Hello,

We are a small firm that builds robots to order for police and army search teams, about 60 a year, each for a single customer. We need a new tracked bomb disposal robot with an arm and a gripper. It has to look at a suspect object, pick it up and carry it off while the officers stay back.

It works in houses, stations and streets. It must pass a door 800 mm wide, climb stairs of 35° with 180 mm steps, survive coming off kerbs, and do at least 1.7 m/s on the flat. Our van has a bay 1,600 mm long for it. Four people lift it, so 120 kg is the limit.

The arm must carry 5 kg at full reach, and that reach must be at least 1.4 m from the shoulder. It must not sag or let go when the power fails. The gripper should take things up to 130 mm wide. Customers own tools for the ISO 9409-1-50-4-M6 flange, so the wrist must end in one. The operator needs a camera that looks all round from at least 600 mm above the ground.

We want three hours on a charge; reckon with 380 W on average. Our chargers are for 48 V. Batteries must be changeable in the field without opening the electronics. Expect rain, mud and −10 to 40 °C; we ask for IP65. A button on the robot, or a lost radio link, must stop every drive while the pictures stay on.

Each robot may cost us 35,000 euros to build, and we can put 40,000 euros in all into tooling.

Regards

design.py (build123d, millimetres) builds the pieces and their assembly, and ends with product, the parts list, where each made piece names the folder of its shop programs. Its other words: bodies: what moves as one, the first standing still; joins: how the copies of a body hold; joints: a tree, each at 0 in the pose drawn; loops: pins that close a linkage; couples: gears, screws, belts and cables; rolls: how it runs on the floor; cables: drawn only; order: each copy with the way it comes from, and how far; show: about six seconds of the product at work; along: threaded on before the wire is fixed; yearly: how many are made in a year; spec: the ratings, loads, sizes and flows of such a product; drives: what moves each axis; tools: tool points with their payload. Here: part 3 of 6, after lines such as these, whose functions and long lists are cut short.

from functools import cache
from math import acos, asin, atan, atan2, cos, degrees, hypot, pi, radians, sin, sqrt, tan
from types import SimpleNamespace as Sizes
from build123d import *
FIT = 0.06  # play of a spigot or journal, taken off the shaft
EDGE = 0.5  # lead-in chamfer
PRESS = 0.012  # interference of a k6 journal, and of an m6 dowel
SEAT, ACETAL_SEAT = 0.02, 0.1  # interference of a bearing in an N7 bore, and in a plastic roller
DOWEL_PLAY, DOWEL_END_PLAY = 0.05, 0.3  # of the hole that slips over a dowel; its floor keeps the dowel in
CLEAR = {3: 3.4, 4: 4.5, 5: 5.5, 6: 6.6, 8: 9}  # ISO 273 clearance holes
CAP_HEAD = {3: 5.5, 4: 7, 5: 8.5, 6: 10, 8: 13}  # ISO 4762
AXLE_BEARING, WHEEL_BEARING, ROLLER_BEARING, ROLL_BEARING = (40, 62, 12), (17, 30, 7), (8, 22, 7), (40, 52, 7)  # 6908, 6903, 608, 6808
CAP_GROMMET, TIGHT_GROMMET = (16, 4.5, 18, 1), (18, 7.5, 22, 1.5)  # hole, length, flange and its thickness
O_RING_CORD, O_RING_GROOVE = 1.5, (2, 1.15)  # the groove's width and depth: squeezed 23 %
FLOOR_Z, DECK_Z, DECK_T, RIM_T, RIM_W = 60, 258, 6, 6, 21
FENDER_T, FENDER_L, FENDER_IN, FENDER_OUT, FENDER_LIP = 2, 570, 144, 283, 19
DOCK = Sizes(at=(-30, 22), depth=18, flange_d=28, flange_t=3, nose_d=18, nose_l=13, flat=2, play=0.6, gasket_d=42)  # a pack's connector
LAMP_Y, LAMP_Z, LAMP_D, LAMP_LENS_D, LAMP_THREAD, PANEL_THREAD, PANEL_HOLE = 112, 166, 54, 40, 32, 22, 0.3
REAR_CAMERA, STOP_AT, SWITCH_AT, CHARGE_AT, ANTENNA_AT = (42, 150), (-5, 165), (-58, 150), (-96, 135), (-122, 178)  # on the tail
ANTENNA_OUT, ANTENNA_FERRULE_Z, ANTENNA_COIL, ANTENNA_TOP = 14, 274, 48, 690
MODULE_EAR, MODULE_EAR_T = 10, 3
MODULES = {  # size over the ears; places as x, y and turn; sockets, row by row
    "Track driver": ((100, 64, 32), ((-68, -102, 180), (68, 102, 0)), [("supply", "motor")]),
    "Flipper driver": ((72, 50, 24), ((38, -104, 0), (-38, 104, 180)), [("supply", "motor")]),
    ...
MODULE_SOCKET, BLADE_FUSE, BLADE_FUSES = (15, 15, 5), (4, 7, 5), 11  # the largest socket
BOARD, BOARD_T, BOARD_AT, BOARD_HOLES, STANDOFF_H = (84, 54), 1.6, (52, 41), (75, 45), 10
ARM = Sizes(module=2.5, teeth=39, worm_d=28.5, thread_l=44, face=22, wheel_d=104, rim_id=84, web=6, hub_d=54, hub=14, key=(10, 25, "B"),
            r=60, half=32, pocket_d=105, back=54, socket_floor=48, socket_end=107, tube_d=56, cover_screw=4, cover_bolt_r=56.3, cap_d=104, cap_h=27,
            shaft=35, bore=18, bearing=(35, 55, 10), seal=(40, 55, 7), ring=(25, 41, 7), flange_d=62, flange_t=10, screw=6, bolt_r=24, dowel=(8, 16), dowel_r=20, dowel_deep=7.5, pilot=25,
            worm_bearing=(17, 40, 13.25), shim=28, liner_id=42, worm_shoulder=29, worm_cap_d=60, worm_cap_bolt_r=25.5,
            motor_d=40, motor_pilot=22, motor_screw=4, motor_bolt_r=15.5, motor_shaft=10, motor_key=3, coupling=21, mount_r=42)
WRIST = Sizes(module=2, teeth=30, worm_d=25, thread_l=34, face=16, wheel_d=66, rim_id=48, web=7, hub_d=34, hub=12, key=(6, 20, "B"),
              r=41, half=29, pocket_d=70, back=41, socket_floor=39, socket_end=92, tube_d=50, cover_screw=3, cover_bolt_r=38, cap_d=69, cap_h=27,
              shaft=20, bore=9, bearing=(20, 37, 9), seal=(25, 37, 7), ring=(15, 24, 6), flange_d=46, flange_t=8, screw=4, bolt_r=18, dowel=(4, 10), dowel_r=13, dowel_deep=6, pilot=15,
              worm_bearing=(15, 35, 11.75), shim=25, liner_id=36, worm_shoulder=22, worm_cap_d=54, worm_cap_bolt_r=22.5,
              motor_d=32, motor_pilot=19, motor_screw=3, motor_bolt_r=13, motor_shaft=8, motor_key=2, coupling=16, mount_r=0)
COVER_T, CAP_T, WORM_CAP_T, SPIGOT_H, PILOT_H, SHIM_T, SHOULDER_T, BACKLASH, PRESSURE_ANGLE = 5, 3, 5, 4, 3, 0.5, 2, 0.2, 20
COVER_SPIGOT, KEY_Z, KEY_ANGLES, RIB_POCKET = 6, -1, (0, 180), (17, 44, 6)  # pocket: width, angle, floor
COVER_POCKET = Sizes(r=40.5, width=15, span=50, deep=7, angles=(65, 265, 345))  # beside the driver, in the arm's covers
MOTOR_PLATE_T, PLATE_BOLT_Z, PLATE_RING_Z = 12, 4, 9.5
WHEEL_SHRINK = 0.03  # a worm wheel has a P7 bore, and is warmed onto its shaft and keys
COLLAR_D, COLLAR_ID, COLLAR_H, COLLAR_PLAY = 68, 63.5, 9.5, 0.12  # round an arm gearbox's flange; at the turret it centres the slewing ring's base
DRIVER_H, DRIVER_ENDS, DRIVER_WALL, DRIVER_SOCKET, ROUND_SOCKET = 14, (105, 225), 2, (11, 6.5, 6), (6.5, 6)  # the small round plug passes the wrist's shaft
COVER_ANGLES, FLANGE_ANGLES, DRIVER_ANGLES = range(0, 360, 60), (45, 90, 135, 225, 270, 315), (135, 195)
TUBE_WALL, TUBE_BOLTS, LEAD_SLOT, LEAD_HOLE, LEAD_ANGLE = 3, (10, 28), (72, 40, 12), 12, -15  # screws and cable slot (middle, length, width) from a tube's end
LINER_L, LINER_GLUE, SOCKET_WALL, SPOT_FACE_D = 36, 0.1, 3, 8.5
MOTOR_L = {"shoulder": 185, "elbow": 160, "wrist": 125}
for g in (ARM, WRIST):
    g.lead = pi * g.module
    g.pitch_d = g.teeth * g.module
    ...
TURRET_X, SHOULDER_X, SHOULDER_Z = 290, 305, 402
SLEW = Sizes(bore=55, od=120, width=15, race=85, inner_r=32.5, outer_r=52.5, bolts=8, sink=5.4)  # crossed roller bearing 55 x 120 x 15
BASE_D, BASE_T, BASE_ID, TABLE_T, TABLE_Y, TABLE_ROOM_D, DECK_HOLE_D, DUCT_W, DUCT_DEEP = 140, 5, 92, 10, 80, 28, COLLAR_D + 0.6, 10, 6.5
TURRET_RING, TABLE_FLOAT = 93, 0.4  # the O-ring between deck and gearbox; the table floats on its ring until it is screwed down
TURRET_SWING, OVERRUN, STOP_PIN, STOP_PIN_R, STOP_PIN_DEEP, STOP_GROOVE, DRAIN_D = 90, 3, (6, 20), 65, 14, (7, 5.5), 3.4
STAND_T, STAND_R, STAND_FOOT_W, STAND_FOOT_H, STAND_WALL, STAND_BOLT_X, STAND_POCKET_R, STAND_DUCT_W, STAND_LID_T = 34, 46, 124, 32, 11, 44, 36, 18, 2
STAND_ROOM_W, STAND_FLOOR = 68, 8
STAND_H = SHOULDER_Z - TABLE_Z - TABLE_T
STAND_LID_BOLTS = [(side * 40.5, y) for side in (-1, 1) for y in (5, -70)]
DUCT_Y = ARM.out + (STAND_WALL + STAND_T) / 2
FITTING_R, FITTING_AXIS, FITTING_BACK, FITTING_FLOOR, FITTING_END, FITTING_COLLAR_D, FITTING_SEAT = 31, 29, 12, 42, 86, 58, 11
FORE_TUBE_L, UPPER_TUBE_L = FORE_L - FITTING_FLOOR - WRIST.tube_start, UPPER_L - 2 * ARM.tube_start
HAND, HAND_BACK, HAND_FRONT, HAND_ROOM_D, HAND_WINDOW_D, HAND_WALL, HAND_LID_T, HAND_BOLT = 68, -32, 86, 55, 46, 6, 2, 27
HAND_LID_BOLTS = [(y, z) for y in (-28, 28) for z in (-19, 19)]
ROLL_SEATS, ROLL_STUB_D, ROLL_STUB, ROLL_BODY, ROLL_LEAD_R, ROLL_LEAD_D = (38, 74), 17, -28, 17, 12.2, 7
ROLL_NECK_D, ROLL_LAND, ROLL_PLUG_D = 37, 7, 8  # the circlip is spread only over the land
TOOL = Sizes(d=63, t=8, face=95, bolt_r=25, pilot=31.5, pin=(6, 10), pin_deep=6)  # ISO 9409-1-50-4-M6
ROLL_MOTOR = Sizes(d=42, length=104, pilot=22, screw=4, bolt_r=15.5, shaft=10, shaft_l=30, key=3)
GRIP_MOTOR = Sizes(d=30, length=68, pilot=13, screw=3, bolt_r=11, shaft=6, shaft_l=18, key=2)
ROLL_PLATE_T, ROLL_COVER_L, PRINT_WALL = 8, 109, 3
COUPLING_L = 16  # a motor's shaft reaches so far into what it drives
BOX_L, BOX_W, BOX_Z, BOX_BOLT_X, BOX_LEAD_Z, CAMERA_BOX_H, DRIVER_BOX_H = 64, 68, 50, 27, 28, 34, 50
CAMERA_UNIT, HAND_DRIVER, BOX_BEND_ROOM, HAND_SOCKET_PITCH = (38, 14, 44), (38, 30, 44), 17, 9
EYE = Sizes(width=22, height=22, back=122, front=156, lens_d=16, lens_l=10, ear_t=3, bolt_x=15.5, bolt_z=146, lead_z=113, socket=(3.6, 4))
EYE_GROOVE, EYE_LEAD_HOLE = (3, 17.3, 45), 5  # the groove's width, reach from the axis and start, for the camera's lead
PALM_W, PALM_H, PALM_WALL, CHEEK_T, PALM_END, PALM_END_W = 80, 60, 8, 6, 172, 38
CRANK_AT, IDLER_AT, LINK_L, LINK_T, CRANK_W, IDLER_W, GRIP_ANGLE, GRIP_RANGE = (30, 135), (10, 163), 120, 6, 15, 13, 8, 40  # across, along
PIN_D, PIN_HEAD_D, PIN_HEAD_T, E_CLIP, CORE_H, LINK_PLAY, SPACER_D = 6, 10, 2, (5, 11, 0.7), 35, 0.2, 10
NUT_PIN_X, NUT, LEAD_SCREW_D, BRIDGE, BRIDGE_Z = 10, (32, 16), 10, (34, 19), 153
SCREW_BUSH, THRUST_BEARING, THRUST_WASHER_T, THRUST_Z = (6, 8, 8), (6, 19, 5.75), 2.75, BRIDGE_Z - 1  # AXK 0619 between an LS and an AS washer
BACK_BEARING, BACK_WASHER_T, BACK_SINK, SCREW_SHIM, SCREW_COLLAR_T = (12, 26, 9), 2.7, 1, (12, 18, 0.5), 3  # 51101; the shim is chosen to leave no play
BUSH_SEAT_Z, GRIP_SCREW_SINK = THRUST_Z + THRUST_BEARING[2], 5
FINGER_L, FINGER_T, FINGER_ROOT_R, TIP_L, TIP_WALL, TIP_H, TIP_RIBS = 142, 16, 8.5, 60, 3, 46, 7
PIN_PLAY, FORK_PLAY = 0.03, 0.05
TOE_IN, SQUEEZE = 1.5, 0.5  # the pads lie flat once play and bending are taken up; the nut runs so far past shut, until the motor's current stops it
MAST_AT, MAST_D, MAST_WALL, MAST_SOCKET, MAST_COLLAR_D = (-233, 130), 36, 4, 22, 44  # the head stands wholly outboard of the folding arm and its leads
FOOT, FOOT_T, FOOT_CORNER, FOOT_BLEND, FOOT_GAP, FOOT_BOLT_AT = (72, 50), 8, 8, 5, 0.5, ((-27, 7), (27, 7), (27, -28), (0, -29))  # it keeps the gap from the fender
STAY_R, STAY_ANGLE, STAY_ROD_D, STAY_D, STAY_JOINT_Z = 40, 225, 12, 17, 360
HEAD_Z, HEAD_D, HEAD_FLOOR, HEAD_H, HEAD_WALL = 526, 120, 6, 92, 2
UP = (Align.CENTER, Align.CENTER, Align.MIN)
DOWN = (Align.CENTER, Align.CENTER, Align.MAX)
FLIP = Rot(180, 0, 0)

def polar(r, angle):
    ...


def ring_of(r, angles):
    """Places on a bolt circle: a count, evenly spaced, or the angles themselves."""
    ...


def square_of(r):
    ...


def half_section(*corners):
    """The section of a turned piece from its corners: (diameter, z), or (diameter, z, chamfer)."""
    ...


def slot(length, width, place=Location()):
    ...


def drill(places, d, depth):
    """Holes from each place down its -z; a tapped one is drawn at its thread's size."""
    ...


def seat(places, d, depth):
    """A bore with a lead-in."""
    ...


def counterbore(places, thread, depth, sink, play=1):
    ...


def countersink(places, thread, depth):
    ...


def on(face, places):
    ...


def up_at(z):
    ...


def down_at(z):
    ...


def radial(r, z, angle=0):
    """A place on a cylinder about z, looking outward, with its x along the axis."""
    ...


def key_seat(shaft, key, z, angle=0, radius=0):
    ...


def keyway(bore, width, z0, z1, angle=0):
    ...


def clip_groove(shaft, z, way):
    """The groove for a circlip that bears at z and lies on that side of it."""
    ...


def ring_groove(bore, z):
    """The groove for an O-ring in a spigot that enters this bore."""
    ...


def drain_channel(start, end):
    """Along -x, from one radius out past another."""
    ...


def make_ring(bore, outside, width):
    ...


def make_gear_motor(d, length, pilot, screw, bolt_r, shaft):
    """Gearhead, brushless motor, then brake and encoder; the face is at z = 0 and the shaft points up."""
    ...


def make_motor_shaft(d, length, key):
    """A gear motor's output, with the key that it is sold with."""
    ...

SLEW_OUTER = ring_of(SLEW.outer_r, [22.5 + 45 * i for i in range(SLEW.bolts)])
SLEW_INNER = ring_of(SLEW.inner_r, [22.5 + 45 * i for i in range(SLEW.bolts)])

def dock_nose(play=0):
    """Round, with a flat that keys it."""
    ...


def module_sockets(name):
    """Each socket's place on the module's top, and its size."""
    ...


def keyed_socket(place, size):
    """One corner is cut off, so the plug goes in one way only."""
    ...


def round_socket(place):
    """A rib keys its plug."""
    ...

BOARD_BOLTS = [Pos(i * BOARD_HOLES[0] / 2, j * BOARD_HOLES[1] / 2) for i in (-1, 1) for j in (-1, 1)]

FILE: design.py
@cache
def make_module(name):
    """A cased unit with two ears, and on top a keyed socket for each of its cables."""
    length, width, height = MODULES[name][0]
    with BuildPart() as module:
        Box(length, width, MODULE_EAR_T, align=UP)
        Box(length - 2 * MODULE_EAR, width, height, align=UP)
        for place, size in module_sockets(name).values():
            keyed_socket(place, size)
        with Locations((0, 0, height)):
            if "driver" in name:  # cooling ribs
                with GridLocations(0, width - 12, 1, 2):
                    Box(length, 3, 4, align=DOWN, mode=Mode.SUBTRACT)
            if name == "Fuse block":
                with GridLocations(2 * BLADE_FUSE[0], 0, BLADE_FUSES, 1):
                    Box(*BLADE_FUSE, align=UP)
        drill([Pos(end * (length - MODULE_EAR) / 2, 0, MODULE_EAR_T) for end in (-1, 1)], CLEAR[3], MODULE_EAR_T)
    return module.part


def make_stop_board():
    with BuildPart() as board:
        Box(*BOARD, BOARD_T, align=UP)
        drill(on(up_at(BOARD_T), BOARD_BOLTS), 3.2, BOARD_T)
    return board.part


def panel_unit(thread, depth, *front):
    """A unit that a nut holds in the hull's wall, whose outer face is z = 0; its flange has a groove for an O-ring."""
    width, deep = O_RING_GROOVE
    with BuildPart() as unit:
        revolve(half_section((0, -depth), (thread - 3, -depth), (thread - 3, -14), (thread, -14), (thread, deep), (thread + 2 * width + 0.5, deep), (thread + 2 * width + 0.5, 0), *front), Axis.Z)
    return unit.part


@cache
def make_headlight():
    return panel_unit(LAMP_THREAD, 26, (LAMP_D, 0), (LAMP_D, 8, 2), (LAMP_LENS_D, 8), (LAMP_LENS_D, 6), (LAMP_LENS_D + 4, 6), (LAMP_LENS_D + 4, 4), (0, 4))


@cache
def make_headlight_lens():
    with BuildPart() as lens:
        revolve(half_section((0, 4), (LAMP_LENS_D + 4, 4), (LAMP_LENS_D + 4, 6), (LAMP_LENS_D, 6), (LAMP_LENS_D, 8), (LAMP_LENS_D - 8, 10), (LAMP_LENS_D / 2, 11.5), (0, 12)), Axis.Z)
    return lens.part


@cache
def make_drive_camera():
    return panel_unit(PANEL_THREAD, 30, (32, 0), (32, 9, 2), (18, 9), (16, 7), (0, 8))


def make_stop_button():
    return panel_unit(PANEL_THREAD, 46, (30, 0), (30, 8), (20, 8), (20, 18), (40, 18), (40, 28, 4), (0, 30))


def make_main_switch():
    with BuildPart() as switch:
        add(panel_unit(PANEL_THREAD, 40, (32, 0), (32, 8, 1), (0, 8)))
        extrude(slot(30, 8, up_at(8)), 14)
    return switch.part


def make_charge_socket():
    return panel_unit(PANEL_THREAD, 22, (28, 0), (28, 3), (25, 3), (25, 14, 1), (0, 14))


@cache
def make_pack_connector():
    """Its contacts float, and are shrouded against fingers."""
    with BuildPart() as connector:
        add(panel_unit(PANEL_THREAD, DOCK.depth, (DOCK.flange_d, 0), (DOCK.flange_d, DOCK.flange_t), (0, DOCK.flange_t)))
        extrude(dock_nose(), DOCK.nose_l)
        chamfer(connector.edges().group_by(Axis.Z)[-1], 1.5)
    return connector.part


ANTENNA_RISE = ANTENNA_FERRULE_Z - ANTENNA_AT[1]


def make_antenna_base():
    """A right-angle bulkhead mount; x is up."""
    with BuildPart() as base:
        add(panel_unit(PANEL_THREAD, 18, (28, 0), (28, ANTENNA_OUT + 10, 2), (0, ANTENNA_OUT + 10)))
        with Locations(radial(0, ANTENNA_OUT)):
            Cylinder(8, ANTENNA_RISE, align=UP)
        drill([radial(ANTENNA_RISE, ANTENNA_OUT)], 8, 12)
    return base.part


def make_antenna_whip():
    top = ANTENNA_TOP - ANTENNA_FERRULE_Z
    with BuildPart() as whip:
        revolve(half_section((0, -10), (8, -10), (8, 0), (17, 0), (17, ANTENNA_COIL - 12), (9, ANTENNA_COIL + 8), (6, 150), (4, top - 12), (8, top - 10), (8, top, 2), (0, top)), Axis.Z)
    return whip.part


# ================================================================ worm gearbox: the wheel's axis is z with the output up, and the worm lies along x
def worm_line(g, x=0):
    """A place on the worm's axis, with its z toward the motor and its x toward the wheel."""
    return Plane((x, -g.centres, 0), x_dir=(0, 1, 0), z_dir=(1, 0, 0)).location


def across_worm(g, x):
    """The two places where the housing's flat faces pass the worm's axis."""
    return [Pos(x, -g.centres) * face for face in (up_at(g.half), down_at(-g.half))]


def tube_bolts(d, stations):
    """Places on both sides of a tube along x."""
    return [Pos(x, 0) * face for x in stations for face in (up_at(d / 2), down_at(-d / 2))]


def from_both_ends(length, stations):
    return [*stations, *(length - s for s in stations)]


def dowel_places(g):
    return ring_of(g.dowel_r, 2)


def dowel_room(g):
    return g.dowel[1] - g.dowel_deep + DOWEL_END_PLAY


def flange_seat(g, depth, face=Location()):
    """What a link needs to sit on an output flange at this face: pilot, dowel holes and the cable's way."""
    seat([face * FLIP], g.pilot, PILOT_H + 0.5)
    drill([face * FLIP], g.bore, depth)
    drill(on(face * FLIP, dowel_places(g)), g.dowel[0] + DOWEL_PLAY, dowel_room(g))


def socket_bolts(g, places):
    """Holes for a tube's screws; the places lie on their spot faces."""
    drill(places, CLEAR[4], SOCKET_WALL + 2)
    drill([place * FLIP for place in places], SPOT_FACE_D, g.half - g.tube_d / 2)


def socket_drain(g):
    """Through the keel, at the foot of the tube."""
    return Pos(g.tube_start - DRAIN_D / 2, -g.centres - g.half) * Rot(90, 0, 0)


def worm_housing(g):
    with BuildPart() as housing:
        with BuildSketch() as outline:
            Circle(g.r)
            Polygon((-g.back, 0), (-g.back, -g.centres), (g.r, -g.centres), (g.r, 0), align=None)
            if g.back < g.r:
                fillet(outline.vertices().sort_by_distance((-g.back, -sqrt(g.r ** 2 - g.back ** 2)))[0], 12)
        extrude(amount=g.half, both=True)
        with Locations(worm_line(g, -g.back)):
            Cylinder(g.half, g.back + g.socket_end, align=UP)
        seat([down_at(-g.half)], g.pocket_d, g.half + g.hub - SHOULDER_T)
        seat([up_at(g.half)], g.bearing[1] - SEAT, g.half - g.hub)
        drill([up_at(g.half)], g.bearing[1] - 6, g.half)
        seat([worm_line(g, -g.back) * FLIP], g.worm_bearing[1], g.back + g.worm_end)
        drill([worm_line(g, g.socket_end)], g.worm_bearing[1] - 6, g.socket_end - g.worm_end)
        seat([worm_line(g, g.socket_end)], g.tube_d + 0.1, g.socket_end - g.socket_floor)
        drill(on(down_at(-g.half), ring_of(g.cover_bolt_r, COVER_ANGLES)), g.cover_screw, 2.75 * g.cover_screw)
        drill(on(worm_line(g, -g.back) * FLIP, square_of(g.worm_cap_bolt_r)), 4, 10)
        countersink(across_worm(g, g.tube_start - PLATE_BOLT_Z), 4, 6)
        socket_bolts(g, on(Pos(g.tube_start, -g.centres), tube_bolts(g.tube_d + 2 * SOCKET_WALL, TUBE_BOLTS)))
        drill([socket_drain(g)], DRAIN_D, g.half - g.tube_d / 2 + 1)
        if g.mount_r:
            revolve(half_section((COLLAR_ID, g.half), (COLLAR_D - COLLAR_PLAY, g.half), (COLLAR_D - COLLAR_PLAY, g.half + COLLAR_H, EDGE), (COLLAR_ID, g.half + COLLAR_H)), Axis.Z)
            width, span, floor = RIB_POCKET
            with BuildSketch():  # four ribs stay, which carry the mounting screws
                for middle in range(0, 360, 90):
                    SlotArc(Edge.make_three_point_arc(*(polar(g.mount_r, middle + i * span / 2) for i in (-1, 0, 1))), width)
            extrude(amount=g.half - floor, mode=Mode.SUBTRACT)
            drill(on(up_at(g.half), square_of(g.mount_r)), 6, 14)
    return housing.part


def cover_pockets(g):
    p = COVER_POCKET
    with BuildSketch(mode=Mode.PRIVATE) as outline:
        SlotArc(Edge.make_three_point_arc(*(polar(p.r, i * p.span / 2) for i in (-1, 0, 1))), p.width)
    return [down_at(g.lid) * Rot(0, 0, angle) * outline.sketch for angle in p.angles if g is ARM]


def gearbox_cover(g):
    bore, spigot, boss, inner = g.bearing[1] - SEAT, g.pocket_d - FIT, g.bearing[1] + 9, SHOULDER_T - g.hub
    with BuildPart() as cover:
        revolve(half_section((bore, g.lid, EDGE), (2 * g.r, g.lid, EDGE), (2 * g.r, -g.half), (spigot, -g.half), (spigot, COVER_SPIGOT - g.half, EDGE), (boss, COVER_SPIGOT - g.half),
                             (boss, inner, EDGE), (g.bearing[1] - 6, inner), (g.bearing[1] - 6, -g.hub), (bore, -g.hub)), Axis.Z)
        ring_groove(g.pocket_d, COVER_SPIGOT / 2 - g.half)
        drill(on(down_at(g.lid), ring_of(g.cover_bolt_r, COVER_ANGLES)), CLEAR[g.cover_screw], COVER_T)
        drill(on(down_at(g.lid), ring_of(g.driver_r, DRIVER_ANGLES)), 3, 7.5)
        for pocket in cover_pockets(g):
            extrude(pocket, COVER_POCKET.deep, dir=(0, 0, 1), mode=Mode.SUBTRACT)
    return cover.part


def lead_place(g):
    """Where the leads leave the cap; the hole passes their plugs."""
    return radial(g.cap_d / 2, g.lid - CAP_T - CAP_GROMMET[2] / 2 - 1, LEAD_ANGLE)


def encoder_cap(g):
    inside, top = g.cap_d - 5, g.lid - g.cap_h
    with BuildPart() as cap:
        revolve(half_section((inside, g.lid), (2 * g.r, g.lid), (2 * g.r, g.lid - CAP_T, EDGE), (g.cap_d, g.lid - CAP_T), (g.cap_d, top), (0, top), (0, top + CAP_T), (inside, top + CAP_T)), Axis.Z)
        fillet(cap.edges().group_by(Axis.Z)[0].filter_by(GeomType.CIRCLE), 5)
        drill(on(down_at(g.lid - CAP_T), ring_of(g.cover_bolt_r, COVER_ANGLES)), CLEAR[g.cover_screw], CAP_T)
        drill([lead_place(g)], CAP_GROMMET[0], 5)
    return cap.part


def joint_shaft(g):
    d, end, collar, flange = g.shaft + PRESS, g.lid - g.ring[2], g.hub + g.bearing[2], g.half + 1
    with BuildPart() as shaft:
        revolve(half_section((g.bore, end, 1), (g.ring[0] - FIT, end, EDGE), (g.ring[0] - FIT, g.lid), (d, g.lid, 1), (d, collar), (g.seal[0], collar, EDGE), (g.seal[0], flange), (g.flange_d, flange, EDGE),
                             (g.flange_d, g.out, EDGE), (g.pilot - FIT, g.out), (g.pilot - FIT, g.out + PILOT_H, EDGE), (g.bore, g.out + PILOT_H, 1)), Axis.Z)
        clip_groove(g.shaft, -collar, -1)
        for angle in KEY_ANGLES:
            key_seat(g.shaft, g.key, KEY_Z, angle)
        drill(on(up_at(g.out), ring_of(g.bolt_r, FLANGE_ANGLES)), g.screw, g.flange_t)
        drill(on(up_at(g.out), dowel_places(g)), g.dowel[0], g.dowel_deep)
    return shaft.part


def tooth_gap(g, z):
    """The section at z of the gap that the worm's thread rolls out of the wheel, on -y."""
    slope = tan(radians(PRESSURE_ANGLE))

    def flank(side, reach):
        """Where the wheel is touched by the point of the thread that lies so far from the worm's axis."""
        radius = hypot(reach, z)
        along = side * (g.lead / 4 + BACKLASH / 2 - (radius - g.worm_d / 2) * slope) + g.module / 2 * atan(z / reach)
        contact = (reach - g.worm_d / 2) / (side * slope * reach / radius + g.module / 2 * z / radius ** 2)
        return Vector(contact, reach - g.centres).rotate(Axis.Z, degrees(2 * (along - contact) / g.pitch_d))

    rim = g.centres - g.wheel_d / 2
    crest, floor = (sqrt((g.worm_d / 2 + depth * g.module) ** 2 - z ** 2) for depth in (1, 1.25))
    left, right = ([flank(side, reach) for reach in (crest, (crest + rim) / 2, rim)] for side in (-1, 1))
    with BuildSketch(Plane.XY.offset(z), mode=Mode.PRIVATE) as gap:
        with BuildLine():
            Polyline(left[0], *(p.normalized() * (g.centres - floor) for p in (left[0], right[0])), right[0])
            ThreePointArc(*right)
            Line(right[2], left[2])
            ThreePointArc(*left[::-1])
        make_face()
    return gap.sketch


def worm_wheel(g):
    """The throated wheel of a matched set, which touches its worm along lines; the first tooth is on +x."""
    nose, side = g.shaft + 5.4, g.hub - SHOULDER_T - EDGE  # the nose bears on the inner rings alone
    half = [(g.shaft - WHEEL_SHRINK, g.hub, EDGE), (nose, g.hub), (nose, side), (g.hub_d, side), (g.hub_d, g.web / 2), (g.rim_id, g.web / 2), (g.rim_id, g.face / 2), (g.wheel_d, g.face / 2)]
    with BuildPart() as wheel:
        revolve(half_section(*half, *[(c[0], -c[1], *c[2:]) for c in half[::-1]]), Axis.Z)
        Torus(g.centres, g.worm_d / 2 - g.module, mode=Mode.SUBTRACT)
        gap = loft([tooth_gap(g, i * (g.face + EDGE) / 4) for i in range(-2, 3)], mode=Mode.PRIVATE)
        with PolarLocations(0, g.teeth, 90 + 180 / g.teeth):
            add(gap, mode=Mode.SUBTRACT)
        for angle in KEY_ANGLES:
            keyway(g.shaft, g.key[0], -g.hub, g.hub, angle)
    return wheel.part


def worm_groove(g):
    """Root diameter, and the groove's width there."""
    return g.worm_d - 2.5 * g.module, g.lead / 2 - 2.5 * g.module * tan(radians(PRESSURE_ANGLE))


def worm_run_out(g):
    """The chamfer that takes the thin ends off the thread."""
    return 2.25 * g.module


def worm(g):
    """Case-hardened and ground, single start, right hand, about z; the motor's shaft enters at the top."""
    (root, floor), tip, journal, end = worm_groove(g), g.worm_d + 2 * g.module, g.worm_bearing[0] + PRESS, g.worm_end + 2
    half = [(tip, g.thread_l / 2, worm_run_out(g)), (root - 0.5, g.thread_l / 2), (root - 0.5, g.worm_shoulder), (journal, g.worm_shoulder), (journal, end, EDGE), (0, end)]
    mouth = floor / 2 + (tip + 1 - root) / 2 * tan(radians(PRESSURE_ANGLE))
    groove = half_section((root, -floor / 2), (tip + 1, -mouth), (tip + 1, mouth), (root, floor / 2))
    turn = Solid.sweep(groove.face(), Wire(Edge.make_helix(g.lead, g.lead, root / 2)), is_frenet=True)
    turns = int(g.thread_l / 2 / g.lead) + 2
    with BuildPart() as part:
        revolve(half_section(*half, *[(c[0], -c[1], *c[2:]) for c in half[::-1]]), Axis.Z)
        for i in range(-turns, turns):
            add(Pos(0, 0, i * g.lead) * turn, mode=Mode.SUBTRACT)
        drill([up_at(end)], g.motor_shaft, g.coupling + 2)
        keyway(g.motor_shaft, g.motor_key, end - g.coupling, end)
    return part.part


def worm_cap(g):
    """The shim under its spigot is chosen to set the play of the worm's bearings."""
    d, reach = g.worm_bearing[1], g.back - g.worm_end - SHIM_T
    with BuildPart() as cap:
        revolve(half_section((0, WORM_CAP_T), (g.worm_cap_d, WORM_CAP_T, 1.5), (g.worm_cap_d, 0), (d - FIT, 0), (d - FIT, -reach, EDGE), (d - 7, -reach), (d - 7, -2), (0, -2)), Axis.Z)
        ring_groove(d, -COVER_SPIGOT / 2)
        drill(on(up_at(WORM_CAP_T), square_of(g.worm_cap_bolt_r)), CLEAR[4], WORM_CAP_T)
    return cap.part


def worm_shim(g):
    return make_ring(g.shim, g.worm_bearing[1] - 0.1, SHIM_T)


def liner_bolts(g):
    return [radial(g.tube_d / 2 - TUBE_WALL, z, angle) for z in TUBE_BOLTS for angle in (0, 180)]


def tube_liner(g):
    """Bonded into a tube's end, it gives the screws a thread of their own diameter's length."""
    d = g.tube_d - 2 * TUBE_WALL - LINER_GLUE
    with BuildPart() as liner:
        revolve(half_section((g.liner_id, 0, EDGE), (d, 0), (d, LINER_L, EDGE), (g.liner_id, LINER_L, EDGE)), Axis.Z)
        drill(liner_bolts(g), 4, 6)
    return liner.part


def motor_sink(g):
    return MOTOR_PLATE_T - g.motor_screw - 1.8


def plate_bolts(g):
    return [radial(g.tube_d / 2, PLATE_BOLT_Z, angle) for angle in (90, 270)]


def motor_plate(g):
    """The motor's face is set on flange sealant at z = 0. An O-ring shuts the gearbox off from the tube, and a channel leads water to the drain."""
    with BuildPart() as plate:
        revolve(half_section((g.motor_pilot, 0, EDGE), (g.tube_d, 0, EDGE), (g.tube_d, MOTOR_PLATE_T, EDGE), (g.motor_pilot, MOTOR_PLATE_T)), Axis.Z)
        counterbore(on(up_at(MOTOR_PLATE_T), square_of(g.motor_bolt_r)), g.motor_screw, MOTOR_PLATE_T, motor_sink(g), EDGE)
        drill(plate_bolts(g), 4, 9)
        ring_groove(g.tube_d + 0.1, PLATE_RING_Z)
        extrude(drain_channel(g.motor_d / 2, g.tube_d / 2), DRAIN_D, mode=Mode.SUBTRACT)
    return plate.part


def driver_socket(g, port):
    """The sockets lie in the driver's two ends, so that its leads run flat under the cap; x points to the cap's roof."""
    end, rank = {"motor": (0, 0), "tube": (0, 1), "shaft": (1, 0)}[port]
    radius = g.cap_d / 2 - 3 - (rank + 1) * (DRIVER_SOCKET[1] + DRIVER_WALL) + DRIVER_SOCKET[1] / 2
    return Rot(0, 0, DRIVER_ENDS[end]) * Plane((radius, 0, DRIVER_H / 2), x_dir=(0, 0, 1), z_dir=(0, 2 * end - 1, 0)).location


def joint_driver(g):
    """A potted servo driver with the encoder's read head, shaped to lie beside the ring."""
    first, last = DRIVER_ENDS
    with BuildPart() as driver:
        with BuildSketch():
            Circle(g.cap_d / 2 - 3)
            Circle(g.ring[1] / 2 + 0.5, mode=Mode.SUBTRACT)
            Polygon((0, 0), *(polar(g.cap_d, a) for a in (first, (first + last) / 2, last)), align=None, mode=Mode.INTERSECT)
        extrude(amount=DRIVER_H)
        for port in ("motor", "tube", "shaft"):
            if g is WRIST and port == "shaft":
                round_socket(driver_socket(g, port))
            else:
                keyed_socket(driver_socket(g, port), DRIVER_SOCKET)
        drill(on(up_at(DRIVER_H), ring_of(g.driver_r, DRIVER_ANGLES)), 7, DRIVER_H - 3)
        drill(on(up_at(3), ring_of(g.driver_r, DRIVER_ANGLES)), CLEAR[3], 3)
    return driver.part


def joint_motor(g, joint):
    return make_gear_motor(g.motor_d, MOTOR_L[joint], g.motor_pilot, g.motor_screw, g.motor_bolt_r, g.motor_shaft)


def joint_motor_shaft(g):
    return make_motor_shaft(g.motor_shaft, g.tube_start - g.worm_end - 2 + g.coupling - 1, (g.motor_key, g.coupling - 3))


@cache
def make_arm_housing():
    return worm_housing(ARM)


@cache
def make_arm_cover():
    return gearbox_cover(ARM)


@cache
def make_arm_cap():
    return encoder_cap(ARM)


@cache
def make_arm_shaft():
    return joint_shaft(ARM)


@cache
def make_arm_worm_wheel():
    return worm_wheel(ARM)


@cache
def make_arm_worm():
    return worm(ARM)


@cache
def make_arm_worm_cap():
    return worm_cap(ARM)

@cache
def make_arm_motor_plate():
    return motor_plate(ARM)


@cache
def make_arm_liner():
    return tube_liner(ARM)


def make_wrist_housing():
    return worm_housing(WRIST)


def make_wrist_cover():
    return gearbox_cover(WRIST)


def make_wrist_cap():
    return encoder_cap(WRIST)


def make_wrist_shaft():
    return joint_shaft(WRIST)


def make_wrist_worm_wheel():
    return worm_wheel(WRIST)


def make_wrist_worm():
    return worm(WRIST)


def make_wrist_worm_cap():
    return worm_cap(WRIST)


def make_wrist_motor_plate():
    return motor_plate(WRIST)


@cache
def make_wrist_liner():
    return tube_liner(WRIST)


# ================================================================ turret and arm links
BASE_TOP, BASE_FLOOR, BASE_DRAIN_R = BASE_T + SLEW.width - 1, COLLAR_H - DECK_T, (COLLAR_D + BASE_ID) / 4
STOP_PIN_AT = Pos(0, -STOP_PIN_R, BASE_TOP)


def base_drain():
    """Under the base, toward the rear."""
    return drain_channel(BASE_DRAIN_R - DRAIN_D, BASE_D / 2)


def stop_groove():
    """Its ends meet the stop pin before the harness winds up."""
    with BuildSketch(mode=Mode.PRIVATE) as groove:
        SlotArc(Edge.make_three_point_arc(*(polar(STOP_PIN_R, i * (TURRET_SWING + OVERRUN) - 90) for i in (-1, 0, 1))), STOP_GROOVE[0])
    return groove.sketch


def make_turret_base():
    top = BASE_TOP
    with BuildPart() as base:
        revolve(half_section((COLLAR_D, 0, EDGE), (BASE_D, 0), (BASE_D, top, 1), (SLEW.od + 0.02, top, EDGE), (SLEW.od + 0.02, BASE_T), (BASE_ID, BASE_T), (BASE_ID, BASE_FLOOR), (COLLAR_D, BASE_FLOOR)), Axis.Z)
        drill([Pos(-BASE_DRAIN_R, 0, BASE_FLOOR)], DRAIN_D, BASE_FLOOR)
        drill(on(up_at(BASE_T), SLEW_OUTER), CLEAR[5], BASE_T)
        drill([STOP_PIN_AT], STOP_PIN[0], STOP_PIN_DEEP)
        extrude(base_drain(), BASE_FLOOR / 2, mode=Mode.SUBTRACT)
    return base.part


def make_slewing_outer_ring():
    s = SLEW
    with BuildPart() as ring:
        revolve(half_section((s.race + 0.5, 0), (s.od, 0, 0.7), (s.od, s.width, 0.7), (s.race + 0.5, s.width), (s.race + 0.5, s.width / 2 + 4), (s.race + 8.5, s.width / 2), (s.race + 0.5, s.width / 2 - 4)), Axis.Z)
        counterbore(on(up_at(s.width), SLEW_OUTER), 5, s.width, s.sink)
    return ring.part


def make_slewing_inner_ring():
    s = SLEW
    with BuildPart() as ring:
        revolve(half_section((s.bore, 0, 0.7), (s.race - 0.5, 0), (s.race - 0.5, s.width / 2 - 4.3), (s.race + 8.3, s.width / 2), (s.race - 0.5, s.width / 2 + 4.3), (s.race - 0.5, s.width), (s.bore, s.width, 0.7)), Axis.Z)
        drill(on(up_at(s.width), SLEW_INNER), 5, s.width)
    return ring.part


STAND_X = SHOULDER_X - TURRET_X
STAND_BOLTS = [Pos(STAND_X + i * STAND_BOLT_X, ARM.out + STAND_T / 2) for i in (-1, 1)]
STAND_FEET = [Pos(i * STAND_BOLT_X, -STAND_H, STAND_T / 2) * Rot(90, 0, 0) for i in (-1, 1)]
TABLE_SPIGOT = SLEW.width - 1


def make_turret_table():
    """It lies on the slewing ring at z = 0, and its spigot reaches down to the gearbox's two driving dowels."""
    with BuildPart() as table:
        with BuildSketch(Plane.XY.offset(0.5)) as outline:
            Circle(BASE_D / 2)
            with Locations((STAND_X, 0)):
                Rectangle(STAND_FOOT_W, TABLE_Y, align=(Align.CENTER, Align.MIN))
            Polygon((0, 0), polar(BASE_D / 2, -25), (STAND_X + STAND_FOOT_W / 2, 0), align=None)
            fillet(outline.vertices().filter_by_position(Axis.Y, 1, TABLE_Y), 9)
        extrude(amount=TABLE_T - 0.5)
        Cylinder(SLEW.race / 2 - 3, 0.5, align=UP)  # bears on the inner ring alone
        revolve(half_section((0, 0), (SLEW.bore - TABLE_FLOAT, 0), (SLEW.bore - TABLE_FLOAT, -TABLE_SPIGOT, 1), (0, -TABLE_SPIGOT)), Axis.Z)
        drill([down_at(-TABLE_SPIGOT)], TABLE_ROOM_D, TABLE_SPIGOT + DUCT_DEEP)
        drill(on(down_at(-TABLE_SPIGOT), dowel_places(ARM)), ARM.dowel[0] + DOWEL_PLAY, dowel_room(ARM))
        extrude(stop_groove(), STOP_GROOVE[1], dir=(0, 0, 1), mode=Mode.SUBTRACT)
        extrude(slot(DUCT_Y + DUCT_W, DUCT_W, Pos(0, DUCT_Y / 2, DUCT_DEEP) * Rot(0, 0, 90)), -DUCT_DEEP - TABLE_SPIGOT, mode=Mode.SUBTRACT)  # cable duct
        extrude(slot(20, DUCT_W + 2, Pos(0, DUCT_Y - 2) * Rot(0, 0, 90)), TABLE_T, mode=Mode.SUBTRACT)
        counterbore(on(up_at(TABLE_T), SLEW_INNER), 5, TABLE_T, SLEW.sink)
        countersink([down_at(0.5) * Pos(p.position.X, -p.position.Y) for p in STAND_BOLTS], 8, TABLE_T)
    return table.part


def stand_outline(foot):
    with BuildSketch(mode=Mode.PRIVATE) as outline:
        Circle(STAND_R)
        Rectangle(2 * STAND_R, STAND_H, align=(Align.CENTER, Align.MAX))
        if foot:
            with Locations((0, -STAND_H)):
                Rectangle(STAND_FOOT_W, STAND_FOOT_H, align=(Align.CENTER, Align.MIN))
            fillet(outline.vertices().group_by(Axis.Y)[1], 7)
    return outline.sketch


def make_shoulder_stand():
    """The shoulder's shaft is screwed to its face at z = 0; y is up, and x points to the rear."""
    with BuildPart() as stand:
        extrude(stand_outline(True), STAND_T)
        with BuildSketch(Plane.XY.offset(STAND_T)):  # room for the screws and the harness
            Circle(STAND_POCKET_R)
            RectangleRounded(STAND_ROOM_W, STAND_H - STAND_FLOOR, 7, align=(Align.CENTER, Align.MAX))
            with Locations((STAND_X - 3, 0)):
                Rectangle(STAND_DUCT_W, STAND_H, align=(Align.CENTER, Align.MAX))
        extrude(amount=STAND_WALL - STAND_T, mode=Mode.SUBTRACT)
        flange_seat(ARM, STAND_WALL)
        drill(on(up_at(STAND_WALL), ring_of(ARM.bolt_r, FLANGE_ANGLES)), CLEAR[ARM.screw], STAND_WALL)
        drill([Pos(*at, STAND_T) for at in STAND_LID_BOLTS], 3, 8)
        drill(STAND_FEET, 8, 20)
    return stand.part


def make_stand_lid():
    with BuildPart() as lid:
        extrude(stand_outline(False), STAND_LID_T)
        drill([Pos(*at, STAND_LID_T) for at in STAND_LID_BOLTS], CLEAR[3], STAND_LID_T)
    return lid.part


def arm_tube(d, length, slots):
    """Along x, with a cable slot on its +y side at each of these places."""
    with BuildPart() as tube:
        with BuildSketch(Plane.YZ):
            Circle(d / 2)
            Circle(d / 2 - TUBE_WALL, mode=Mode.SUBTRACT)
        extrude(amount=length)
        drill(tube_bolts(d, from_both_ends(length, TUBE_BOLTS)), CLEAR[4], 2 * TUBE_WALL)
        for x in slots:
            extrude(slot(*LEAD_SLOT[1:], Pos(x, 0) * Rot(-90, 0, 0)), d, mode=Mode.SUBTRACT)
    return tube.part


def make_upper_arm_tube():
    return arm_tube(ARM.tube_d, UPPER_TUBE_L, (LEAD_SLOT[0], UPPER_TUBE_L - LEAD_SLOT[0]))


def make_forearm_tube():
    return arm_tube(WRIST.tube_d, FORE_TUBE_L, (FORE_TUBE_L - LEAD_SLOT[0],))


FITTING_NOTCH_Z = FITTING_AXIS + 2


def fitting_notches():
    """They open the two counterbores that would leave a thin lip in the round back."""
    width = CAP_HEAD[ARM.screw] + 1
    return [slot(2 * width, width, Pos(0, side * (ARM.bolt_r + width / 2)) * Rot(0, 0, 90)) for side in (-1, 1)]


def make_elbow_fitting():
    """It lies on the elbow's flange at z = 0, and takes the forearm along x."""
    axis = Plane((FITTING_END, 0, FITTING_AXIS), x_dir=(0, 1, 0), z_dir=(1, 0, 0)).location
    with BuildPart() as fitting:
        with BuildSketch(Plane.YZ.offset(-FITTING_BACK)) as section:
            Rectangle(2 * FITTING_R, FITTING_AXIS, align=(Align.CENTER, Align.MIN))
            with Locations((0, FITTING_AXIS)):
                Circle(FITTING_R)
            Rectangle(2 * FITTING_R, FITTING_R, align=(Align.CENTER, Align.MAX), mode=Mode.SUBTRACT)
        extrude(amount=FITTING_BACK + FITTING_FLOOR)
        revolve(split(section.sketch, Plane.XZ, Keep.BOTTOM, mode=Mode.PRIVATE), Axis((-FITTING_BACK, 0, 0), (0, 0, 1)), 180)  # the round end
        with Locations(axis):
            Cylinder(FITTING_COLLAR_D / 2 - 0.2, FITTING_END - FITTING_FLOOR, align=DOWN)
        seat([axis], WRIST.tube_d + 0.1, FITTING_END - FITTING_FLOOR)
        drill([axis], ARM.bore - 2, FITTING_END)
        flange_seat(ARM, FITTING_AXIS + ARM.bore / 2)
        top = FITTING_AXIS + FITTING_R
        counterbore(on(up_at(top), ring_of(ARM.bolt_r, FLANGE_ANGLES)), ARM.screw, top, top - FITTING_SEAT)
        for notch in fitting_notches():
            extrude(up_at(FITTING_NOTCH_Z) * notch, FITTING_R, mode=Mode.SUBTRACT)
        socket_bolts(WRIST, on(Pos(FITTING_FLOOR, 0, FITTING_AXIS), tube_bolts(WRIST.tube_d + 2 * SOCKET_WALL, TUBE_BOLTS)))
    return fitting.part


# ================================================================ wrist roll: z along the hand from the wrist axis, y up, the wrist flange at -x
HAND_SIDE = Plane((-HAND / 2, 0, 0), x_dir=(0, 0, 1), z_dir=(1, 0, 0)).location
HAND_CORNERS = [Pos(i * HAND_BOLT, j * HAND_BOLT) for i in (-1, 1) for j in (-1, 1)]
HAND_LID = HAND_SIDE * up_at(HAND)
BOX_PLACES = [Plane((0, side * HAND / 2, BOX_Z), x_dir=(side, 0, 0), z_dir=(0, side, 0)).location for side in (1, -1)]
BOX_BOLTS = [Pos(i * BOX_BOLT_X, 0) for i in (-1, 1)]
ROLL_PLATE_Z = HAND_BACK - ROLL_PLATE_T
ROLL_MOTOR_LEAD = Pos(0, 1 - (ROLL_MOTOR.d + ROLL_PLUG_D) / 2, ROLL_PLATE_T + 2)


def make_roll_housing():
    bore, width = ROLL_BEARING[1] - SEAT, ROLL_BEARING[2]
    with BuildPart() as housing:
        with Locations(up_at(HAND_BACK)):
            Box(HAND, HAND, HAND_FRONT - HAND_BACK, align=UP)
        seat([up_at(HAND_FRONT)], bore, HAND_FRONT - ROLL_SEATS[1])
        drill([up_at(HAND_FRONT)], ROLL_BEARING[1] - 4, HAND_FRONT - HAND_BACK)
        drill([down_at(HAND_BACK)], bore, ROLL_SEATS[0] + width - HAND_BACK)
        seat([down_at(HAND_BACK)], HAND_ROOM_D, ROLL_SEATS[0] - HAND_BACK)  # room to spread the circlip
        drill([HAND_LID], HAND_WINDOW_D, HAND - HAND_WALL)  # lets the driver reach the wrist screws
        flange_seat(WRIST, HAND_WALL, HAND_SIDE)
        drill(on(HAND_SIDE * FLIP, ring_of(WRIST.bolt_r, FLANGE_ANGLES)), CLEAR[WRIST.screw], HAND_WALL)
        drill([HAND_LID * Pos(z, y) for y, z in HAND_LID_BOLTS], 3, 8)
        drill(on(down_at(HAND_BACK), HAND_CORNERS), 4, 11)
        for box in BOX_PLACES:
            drill(on(box, BOX_BOLTS), 4, 11)
            drill([box * Pos(0, BOX_Z - BOX_LEAD_Z)], LEAD_HOLE, HAND / 2)
    return housing.part


def make_roll_lid():
    with BuildPart() as lid:
        with BuildSketch():
            RectangleRounded(HAND_WINDOW_D + 8, HAND - 2, 5)
        extrude(amount=HAND_LID_T)
        drill([Pos(z, y, HAND_LID_T) for y, z in HAND_LID_BOLTS], CLEAR[3], HAND_LID_T)
    return lid.part


def make_roll_motor_plate():
    m = ROLL_MOTOR
    with BuildPart() as plate:
        with BuildSketch():
            RectangleRounded(HAND, HAND, 3)
        extrude(amount=ROLL_PLATE_T)
        Cylinder((HAND_ROOM_D - FIT) / 2, ROLL_PLATE_T + 2, align=UP)
        top = up_at(ROLL_PLATE_T + 2)
        drill([top], m.pilot, ROLL_PLATE_T + 2)
        drill(on(top, square_of(m.bolt_r)), CLEAR[m.screw], ROLL_PLATE_T + 2)
        drill(on(top, HAND_CORNERS), CLEAR[4], ROLL_PLATE_T + 2)
        drill([ROLL_MOTOR_LEAD], ROLL_PLUG_D, ROLL_PLATE_T + 2)  # passes the motor's plug
    return plate.part


def make_roll_motor_cover():
    """Open at z = 0; its screws lie in four deep wells."""
    with BuildPart() as cover:
        with BuildSketch():
            RectangleRounded(HAND, HAND, 3)
        extrude(amount=ROLL_COVER_L)
        chamfer(cover.edges().group_by(Axis.Z)[-1], 2)
        with BuildSketch():
            with PolarLocations(0, 2, 0, 180):
                RectangleRounded(HAND - 2 * PRINT_WALL, 2 * (HAND_BOLT - CAP_HEAD[4]), 3)
            Circle(HAND / 2 - 2 * PRINT_WALL + 2)
        extrude(amount=ROLL_COVER_L - PRINT_WALL, mode=Mode.SUBTRACT)
        counterbore(on(up_at(ROLL_COVER_L), HAND_CORNERS), 4, ROLL_COVER_L, ROLL_COVER_L - 4)
    return cover.part


def make_roll_shaft():
    """The gripper's motor lies inside it."""
    d, _, width = ROLL_BEARING
    flange, shoulder, land = TOOL.face - TOOL.t, ROLL_SEATS[1] + width, ROLL_SEATS[0] - ROLL_LAND
    with BuildPart() as shaft:
        revolve(half_section((0, ROLL_STUB), (ROLL_STUB_D, ROLL_STUB, EDGE), (ROLL_STUB_D, ROLL_BODY), (ROLL_NECK_D, ROLL_BODY, 1), (ROLL_NECK_D, land),
                             (d + PRESS, land, 1), (d + PRESS, shoulder), (d + 3.5, shoulder), (d + 3.5, flange),
                             (TOOL.d, flange, EDGE), (TOOL.d, TOOL.face, EDGE), (TOOL.pilot, TOOL.face, EDGE), (TOOL.pilot, ROLL_BODY + 4), (0, ROLL_BODY + 4)), Axis.Z)
        clip_groove(d, ROLL_SEATS[0], -1)
        drill([down_at(ROLL_STUB)], ROLL_MOTOR.shaft, COUPLING_L + 8)
        keyway(ROLL_MOTOR.shaft, ROLL_MOTOR.key, ROLL_STUB, ROLL_STUB + COUPLING_L + 3)
        drill([Pos(0, ROLL_LEAD_R) * down_at(ROLL_BODY)], ROLL_LEAD_D, 4)
        with Locations(up_at(EYE_GROOVE[2])):  # the camera's lead passes the motor in it
            Box(*EYE_GROOVE[:2], TOOL.face, align=(Align.CENTER, Align.MIN, Align.MIN), mode=Mode.SUBTRACT)
        drill(on(up_at(TOOL.face), square_of(TOOL.bolt_r)), 6, TOOL.t)
        drill([Pos(TOOL.bolt_r, 0, TOOL.face)], TOOL.pin[0], TOOL.pin_deep)
    return shaft.part


def hand_box(height, room):
    """A box on the roll housing, open at z = 0, that holds one unit of this size under its roof, and the bends of its leads."""
    with BuildPart() as box:
        with BuildSketch():
            RectangleRounded(BOX_W, BOX_L, 5)
        extrude(amount=height)
        fillet(box.edges().group_by(Axis.Z)[-1], 3)
        Box(room[0] + 0.4, BOX_L - 2 * PRINT_WALL, room[1] + BOX_BEND_ROOM, align=UP, mode=Mode.SUBTRACT)
        counterbore(on(up_at(height), BOX_BOLTS), 4, height, height - 4)
    return box.part


def make_camera_box():
    return hand_box(CAMERA_BOX_H, CAMERA_UNIT)


def make_driver_box():
    return hand_box(DRIVER_BOX_H, HAND_DRIVER)


def hand_unit(size, sockets):
    """Potted, with a row of sockets along x in its underside, which lie over the roll housing's lead hole."""
    with BuildPart() as unit:
        with Locations((0, LEAD_HOLE / 2)):
            Box(size[0], size[2], size[1], align=(Align.CENTER, Align.MAX, Align.MIN))
        for i in range(sockets):
            round_socket(Pos(HAND_SOCKET_PITCH * (i - (sockets - 1) / 2), 0) * FLIP)
    return unit.part


# ================================================================ gripper: z along the hand, the fingers open along x, and the pins lie along y
PALM_FLOOR = TOOL.face + PALM_WALL
GRIP_MOTOR_Z = TOOL.face - SPIGOT_H
LINK_Y = CORE_H / 2 + LINK_PLAY


def pin_place(at, side=1, y=0):
    """A pin's place, with z along the pin and x along the hand."""
    return Plane((side * at[0], y, at[1]), x_dir=(0, 0, 1), z_dir=(0, 1, 0)).location


EYE_BOLTS = [pin_place((EYE.bolt_x, EYE.bolt_z), side, PALM_H / 2) for side in (1, -1)]
EYE_Y, EYE_LEAD_PLACE = (PALM_H + EYE.height) / 2, pin_place((0, EYE.lead_z), 1, PALM_H / 2)


def make_gripper_camera():
    """It lies on the palm's cheek and turns with the hand, so it sees between the fingers at any roll."""
    with BuildPart() as camera:
        with BuildSketch(Plane.XY.offset(EYE.back)):
            with Locations((0, EYE_Y)):
                RectangleRounded(EYE.width, EYE.height, 2)
        extrude(amount=EYE.front - EYE.back)
        with Locations((0, EYE_Y, EYE.front)):
            Cylinder(EYE.lens_d / 2, EYE.lens_l, align=UP)
        drill([Pos(0, EYE_Y, EYE.front + EYE.lens_l)], EYE.lens_d - 3, 1)
        drill([Pos(0, EYE_Y) * down_at(EYE.back)], *EYE.socket)  # MMCX
        extrude(slot(2 * EYE.bolt_x + 8, 8, pin_place((0, EYE.bolt_z), 1, PALM_H / 2) * Rot(0, 0, 90)), EYE.ear_t)
        drill([bolt * up_at(EYE.ear_t) for bolt in EYE_BOLTS], CLEAR[3], EYE.ear_t)
    return camera.part


def make_palm():
    m = GRIP_MOTOR
    with BuildPart() as palm:
        with BuildSketch(Plane.XZ) as cheek:
            half = [(PALM_W / 2, TOOL.face), (PALM_W / 2, CRANK_AT[1] + 8), (PALM_END_W / 2, PALM_END)]
            Polygon(*half, *[(-x, z) for x, z in half[::-1]], align=None)
            fillet(cheek.vertices().filter_by_position(Axis.Y, CRANK_AT[1], PALM_END), 6)
        extrude(amount=PALM_H / 2, both=True)
        with Locations(up_at(PALM_FLOOR)):
            Box(PALM_W, PALM_H - 2 * CHEEK_T, PALM_END, align=UP, mode=Mode.SUBTRACT)
        with Locations(up_at(TOOL.face)):
            Cylinder((TOOL.pilot - FIT) / 2, SPIGOT_H, align=DOWN)
        floor = up_at(PALM_FLOOR)
        drill([floor], m.pilot, PALM_WALL + SPIGOT_H)
        drill([floor], BACK_BEARING[1] + 0.2, BACK_SINK)
        counterbore(on(floor, square_of(m.bolt_r)), m.screw, PALM_WALL + SPIGOT_H, GRIP_SCREW_SINK, EDGE)
        drill([floor * Pos(0, EYE_GROOVE[1])], EYE_LEAD_HOLE, PALM_WALL + SPIGOT_H)
        drill([EYE_LEAD_PLACE], EYE_LEAD_HOLE, CHEEK_T)
        drill(EYE_BOLTS, 3, CHEEK_T)
        drill(on(floor, square_of(TOOL.bolt_r)), CLEAR[6], PALM_WALL)
        drill([Pos(TOOL.bolt_r, 0) * down_at(TOOL.face)], TOOL.pin[0] + DOWEL_PLAY, TOOL.pin[1] - TOOL.pin_deep + DOWEL_END_PLAY)
        drill([pin_place(at, side, PALM_H / 2) for at in (CRANK_AT, IDLER_AT) for side in (1, -1)], PIN_D, PALM_H)
    return palm.part


BACK_Z = PALM_FLOOR - BACK_SINK
SCREW_COLLAR_Z = BACK_Z + BACK_BEARING[2] + SCREW_SHIM[2]
LEAD_SCREW_START, LEAD_THREAD = GRIP_MOTOR_Z + 3, (SCREW_COLLAR_Z + SCREW_COLLAR_T + 3, THRUST_Z)


def make_lead_screw():
    """M10, which locks itself. A needle bearing at its tip takes the thrust of closing, and a ball bearing under its collar that of opening; the motor only turns it."""
    (start, end), hub, collar, journal, tip = LEAD_THREAD, BACK_BEARING[0] - 0.02, SCREW_SHIM[1], SCREW_BUSH[0] - FIT, BUSH_SEAT_Z + SCREW_BUSH[2]
    with BuildPart() as screw:
        revolve(half_section((0, LEAD_SCREW_START), (hub, LEAD_SCREW_START, EDGE), (hub, SCREW_COLLAR_Z), (collar, SCREW_COLLAR_Z), (collar, start - 3),
                             (LEAD_SCREW_D - 2.2, start - 3), (LEAD_SCREW_D - 2.2, start), (LEAD_SCREW_D, start),
                             (LEAD_SCREW_D, end, 1), (journal, end), (journal, tip, EDGE), (0, tip)), Axis.Z)
        drill([down_at(LEAD_SCREW_START)], GRIP_MOTOR.shaft, COUPLING_L + 1)
        keyway(GRIP_MOTOR.shaft, GRIP_MOTOR.key, LEAD_SCREW_START, LEAD_SCREW_START + COUPLING_L - 1.5)
    return screw.part


def make_grip_nut():
    with BuildPart() as nut:
        Box(NUT[0], CORE_H, NUT[1])
        drill([up_at(NUT[1] / 2)], LEAD_SCREW_D, NUT[1])
        drill([pin_place((NUT_PIN_X, 0), side, CORE_H / 2) for side in (1, -1)], PIN_D, CORE_H)
    return nut.part


def make_bridge():
    """It hangs on the idler links' pins and carries the lead screw's tip."""
    with BuildPart() as bridge:
        Box(BRIDGE[0], CORE_H, BRIDGE[1], align=UP)
        seat([FLIP], THRUST_BEARING[1] + 0.2, BUSH_SEAT_Z - BRIDGE_Z)
        drill([FLIP], SCREW_BUSH[1], BRIDGE[1])
        drill([pin_place((IDLER_AT[0], IDLER_AT[1] - BRIDGE_Z), side, CORE_H / 2) for side in (1, -1)], PIN_D, CORE_H)
    return bridge.part


def link_holes():
    top = up_at(LINK_T / 2)
    drill([top, top * Pos(LINK_L, 0)], PIN_D, LINK_T)
    drill([top * Pos(LINK_L / 2, 0)], CLEAR[4], LINK_T)


@cache
def make_crank_link():
    """Its forked tail takes a pin of the nut."""
    lever = CRANK_AT[0] - NUT_PIN_X
    tail = Rot(0, 0, -90 - GRIP_RANGE / 2)
    with BuildPart() as link:
        with BuildSketch() as outline:
            add(slot(LINK_L + CRANK_W, CRANK_W, Pos(LINK_L / 2, 0)))
            add(slot(lever + CRANK_W + 1.5, CRANK_W, tail * Pos((lever + 1.5) / 2, 0)))
            fillet(outline.vertices().sort_by_distance(polar(CRANK_W / 2, -55))[0], 4)
        extrude(amount=LINK_T / 2, both=True)
        extrude(slot(PIN_D + 12, PIN_D + FORK_PLAY, tail * Pos(lever + 5, 0)), LINK_T, both=True, mode=Mode.SUBTRACT)
        link_holes()
    return link.part


@cache
def make_idler_link():
    with BuildPart() as link:
        extrude(slot(LINK_L + IDLER_W, IDLER_W, Pos(LINK_L / 2, 0)), LINK_T / 2, both=True)
        link_holes()
    return link.part


@cache
def make_link_spacer():
    with BuildPart() as spacer:
        revolve(half_section((0, -LINK_Y), (SPACER_D, -LINK_Y, 0.3), (SPACER_D, LINK_Y, 0.3), (0, LINK_Y)), Axis.Z)
        drill([up_at(LINK_Y), down_at(-LINK_Y)], 4, 11)
    return spacer.part


def headed_pin(grip):
    """The head lies under z = -grip / 2, and an E-clip over z = grip / 2."""
    d, groove, top = PIN_D - PIN_PLAY, grip / 2 + 0.1, grip / 2 + 0.1 + E_CLIP[2] + 0.1
    with BuildPart() as pin:
        revolve(half_section((0, -grip / 2 - PIN_HEAD_T), (PIN_HEAD_D, -grip / 2 - PIN_HEAD_T, EDGE), (PIN_HEAD_D, -grip / 2), (d, -grip / 2), (d, groove), (E_CLIP[0], groove),
                             (E_CLIP[0], top), (d, top), (d, top + 1.6, EDGE), (0, top + 1.6)), Axis.Z)
    return pin.part


FINGER_GRIP = 2 * (LINK_Y + LINK_T)


@cache
def make_palm_pin():
    return headed_pin(PALM_H)


@cache
def make_finger_pin():
    return headed_pin(FINGER_GRIP)


# A finger has its crank pin at the origin, x along the hand, and y outward.
FINGER_IDLER = (IDLER_AT[1] - CRANK_AT[1], IDLER_AT[0] - CRANK_AT[0])
FINGER_FACE = TIP_WALL + 1 - CRANK_AT[0]
PAD = Location((FINGER_L - TIP_L / 2, FINGER_FACE), -TOE_IN) * Pos(-TIP_L / 2, 0)


@cache
def make_finger():
    core = [(PAD * Pos(*corner)).position for corner in ((-4, 0), (TIP_L - TIP_WALL, 0), (TIP_L - TIP_WALL, FINGER_T), (-4, FINGER_T))]
    with BuildPart() as finger:
        with BuildSketch() as outline:
            Circle(FINGER_ROOT_R)
            with Locations(FINGER_IDLER):
                Circle(FINGER_ROOT_R)
            Polygon(polar(FINGER_ROOT_R, 235), (FINGER_IDLER[0] - 4, FINGER_FACE - 1), (FINGER_IDLER[0] + 12, FINGER_FACE), *core, polar(FINGER_ROOT_R, 78), align=None)
        extrude(amount=CORE_H / 2, both=True)
        drill([Pos(0, 0, CORE_H / 2), Pos(*FINGER_IDLER, CORE_H / 2)], PIN_D, CORE_H)  # reamed
    return finger.part


@cache
def make_finger_tip():
    """A rubber boot, ribbed on face and back; its mouth is at x = 0, and the finger's face at y = 0."""
    with BuildPart() as tip:
        with BuildSketch(Plane.YZ):
            with Locations((FINGER_T / 2, 0)):
                RectangleRounded(FINGER_T + 2 * TIP_WALL, TIP_H, 2)
            with Locations((FINGER_T / 2, 0)), GridLocations(FINGER_T + 2 * TIP_WALL, (TIP_H - 10) / (TIP_RIBS - 1), 2, TIP_RIBS):
                Rectangle(2, 3)
        extrude(amount=TIP_L)
        Box(TIP_L - TIP_WALL, FINGER_T, CORE_H, align=(Align.MIN, Align.MIN, Align.CENTER), mode=Mode.SUBTRACT)
    return tip.part


# ================================================================ mast and camera head
MAST_L = HEAD_Z - DECK_Z - FOOT_T
MAST_BOLT = MAST_SOCKET / 2
STAY = Pos(*polar(STAY_R, STAY_ANGLE))
FOOT_EDGE = Pos(0, FENDER_IN - FOOT_GAP - MAST_AT[1])
STAY_ROD_L = STAY_JOINT_Z - DECK_Z - FOOT_T
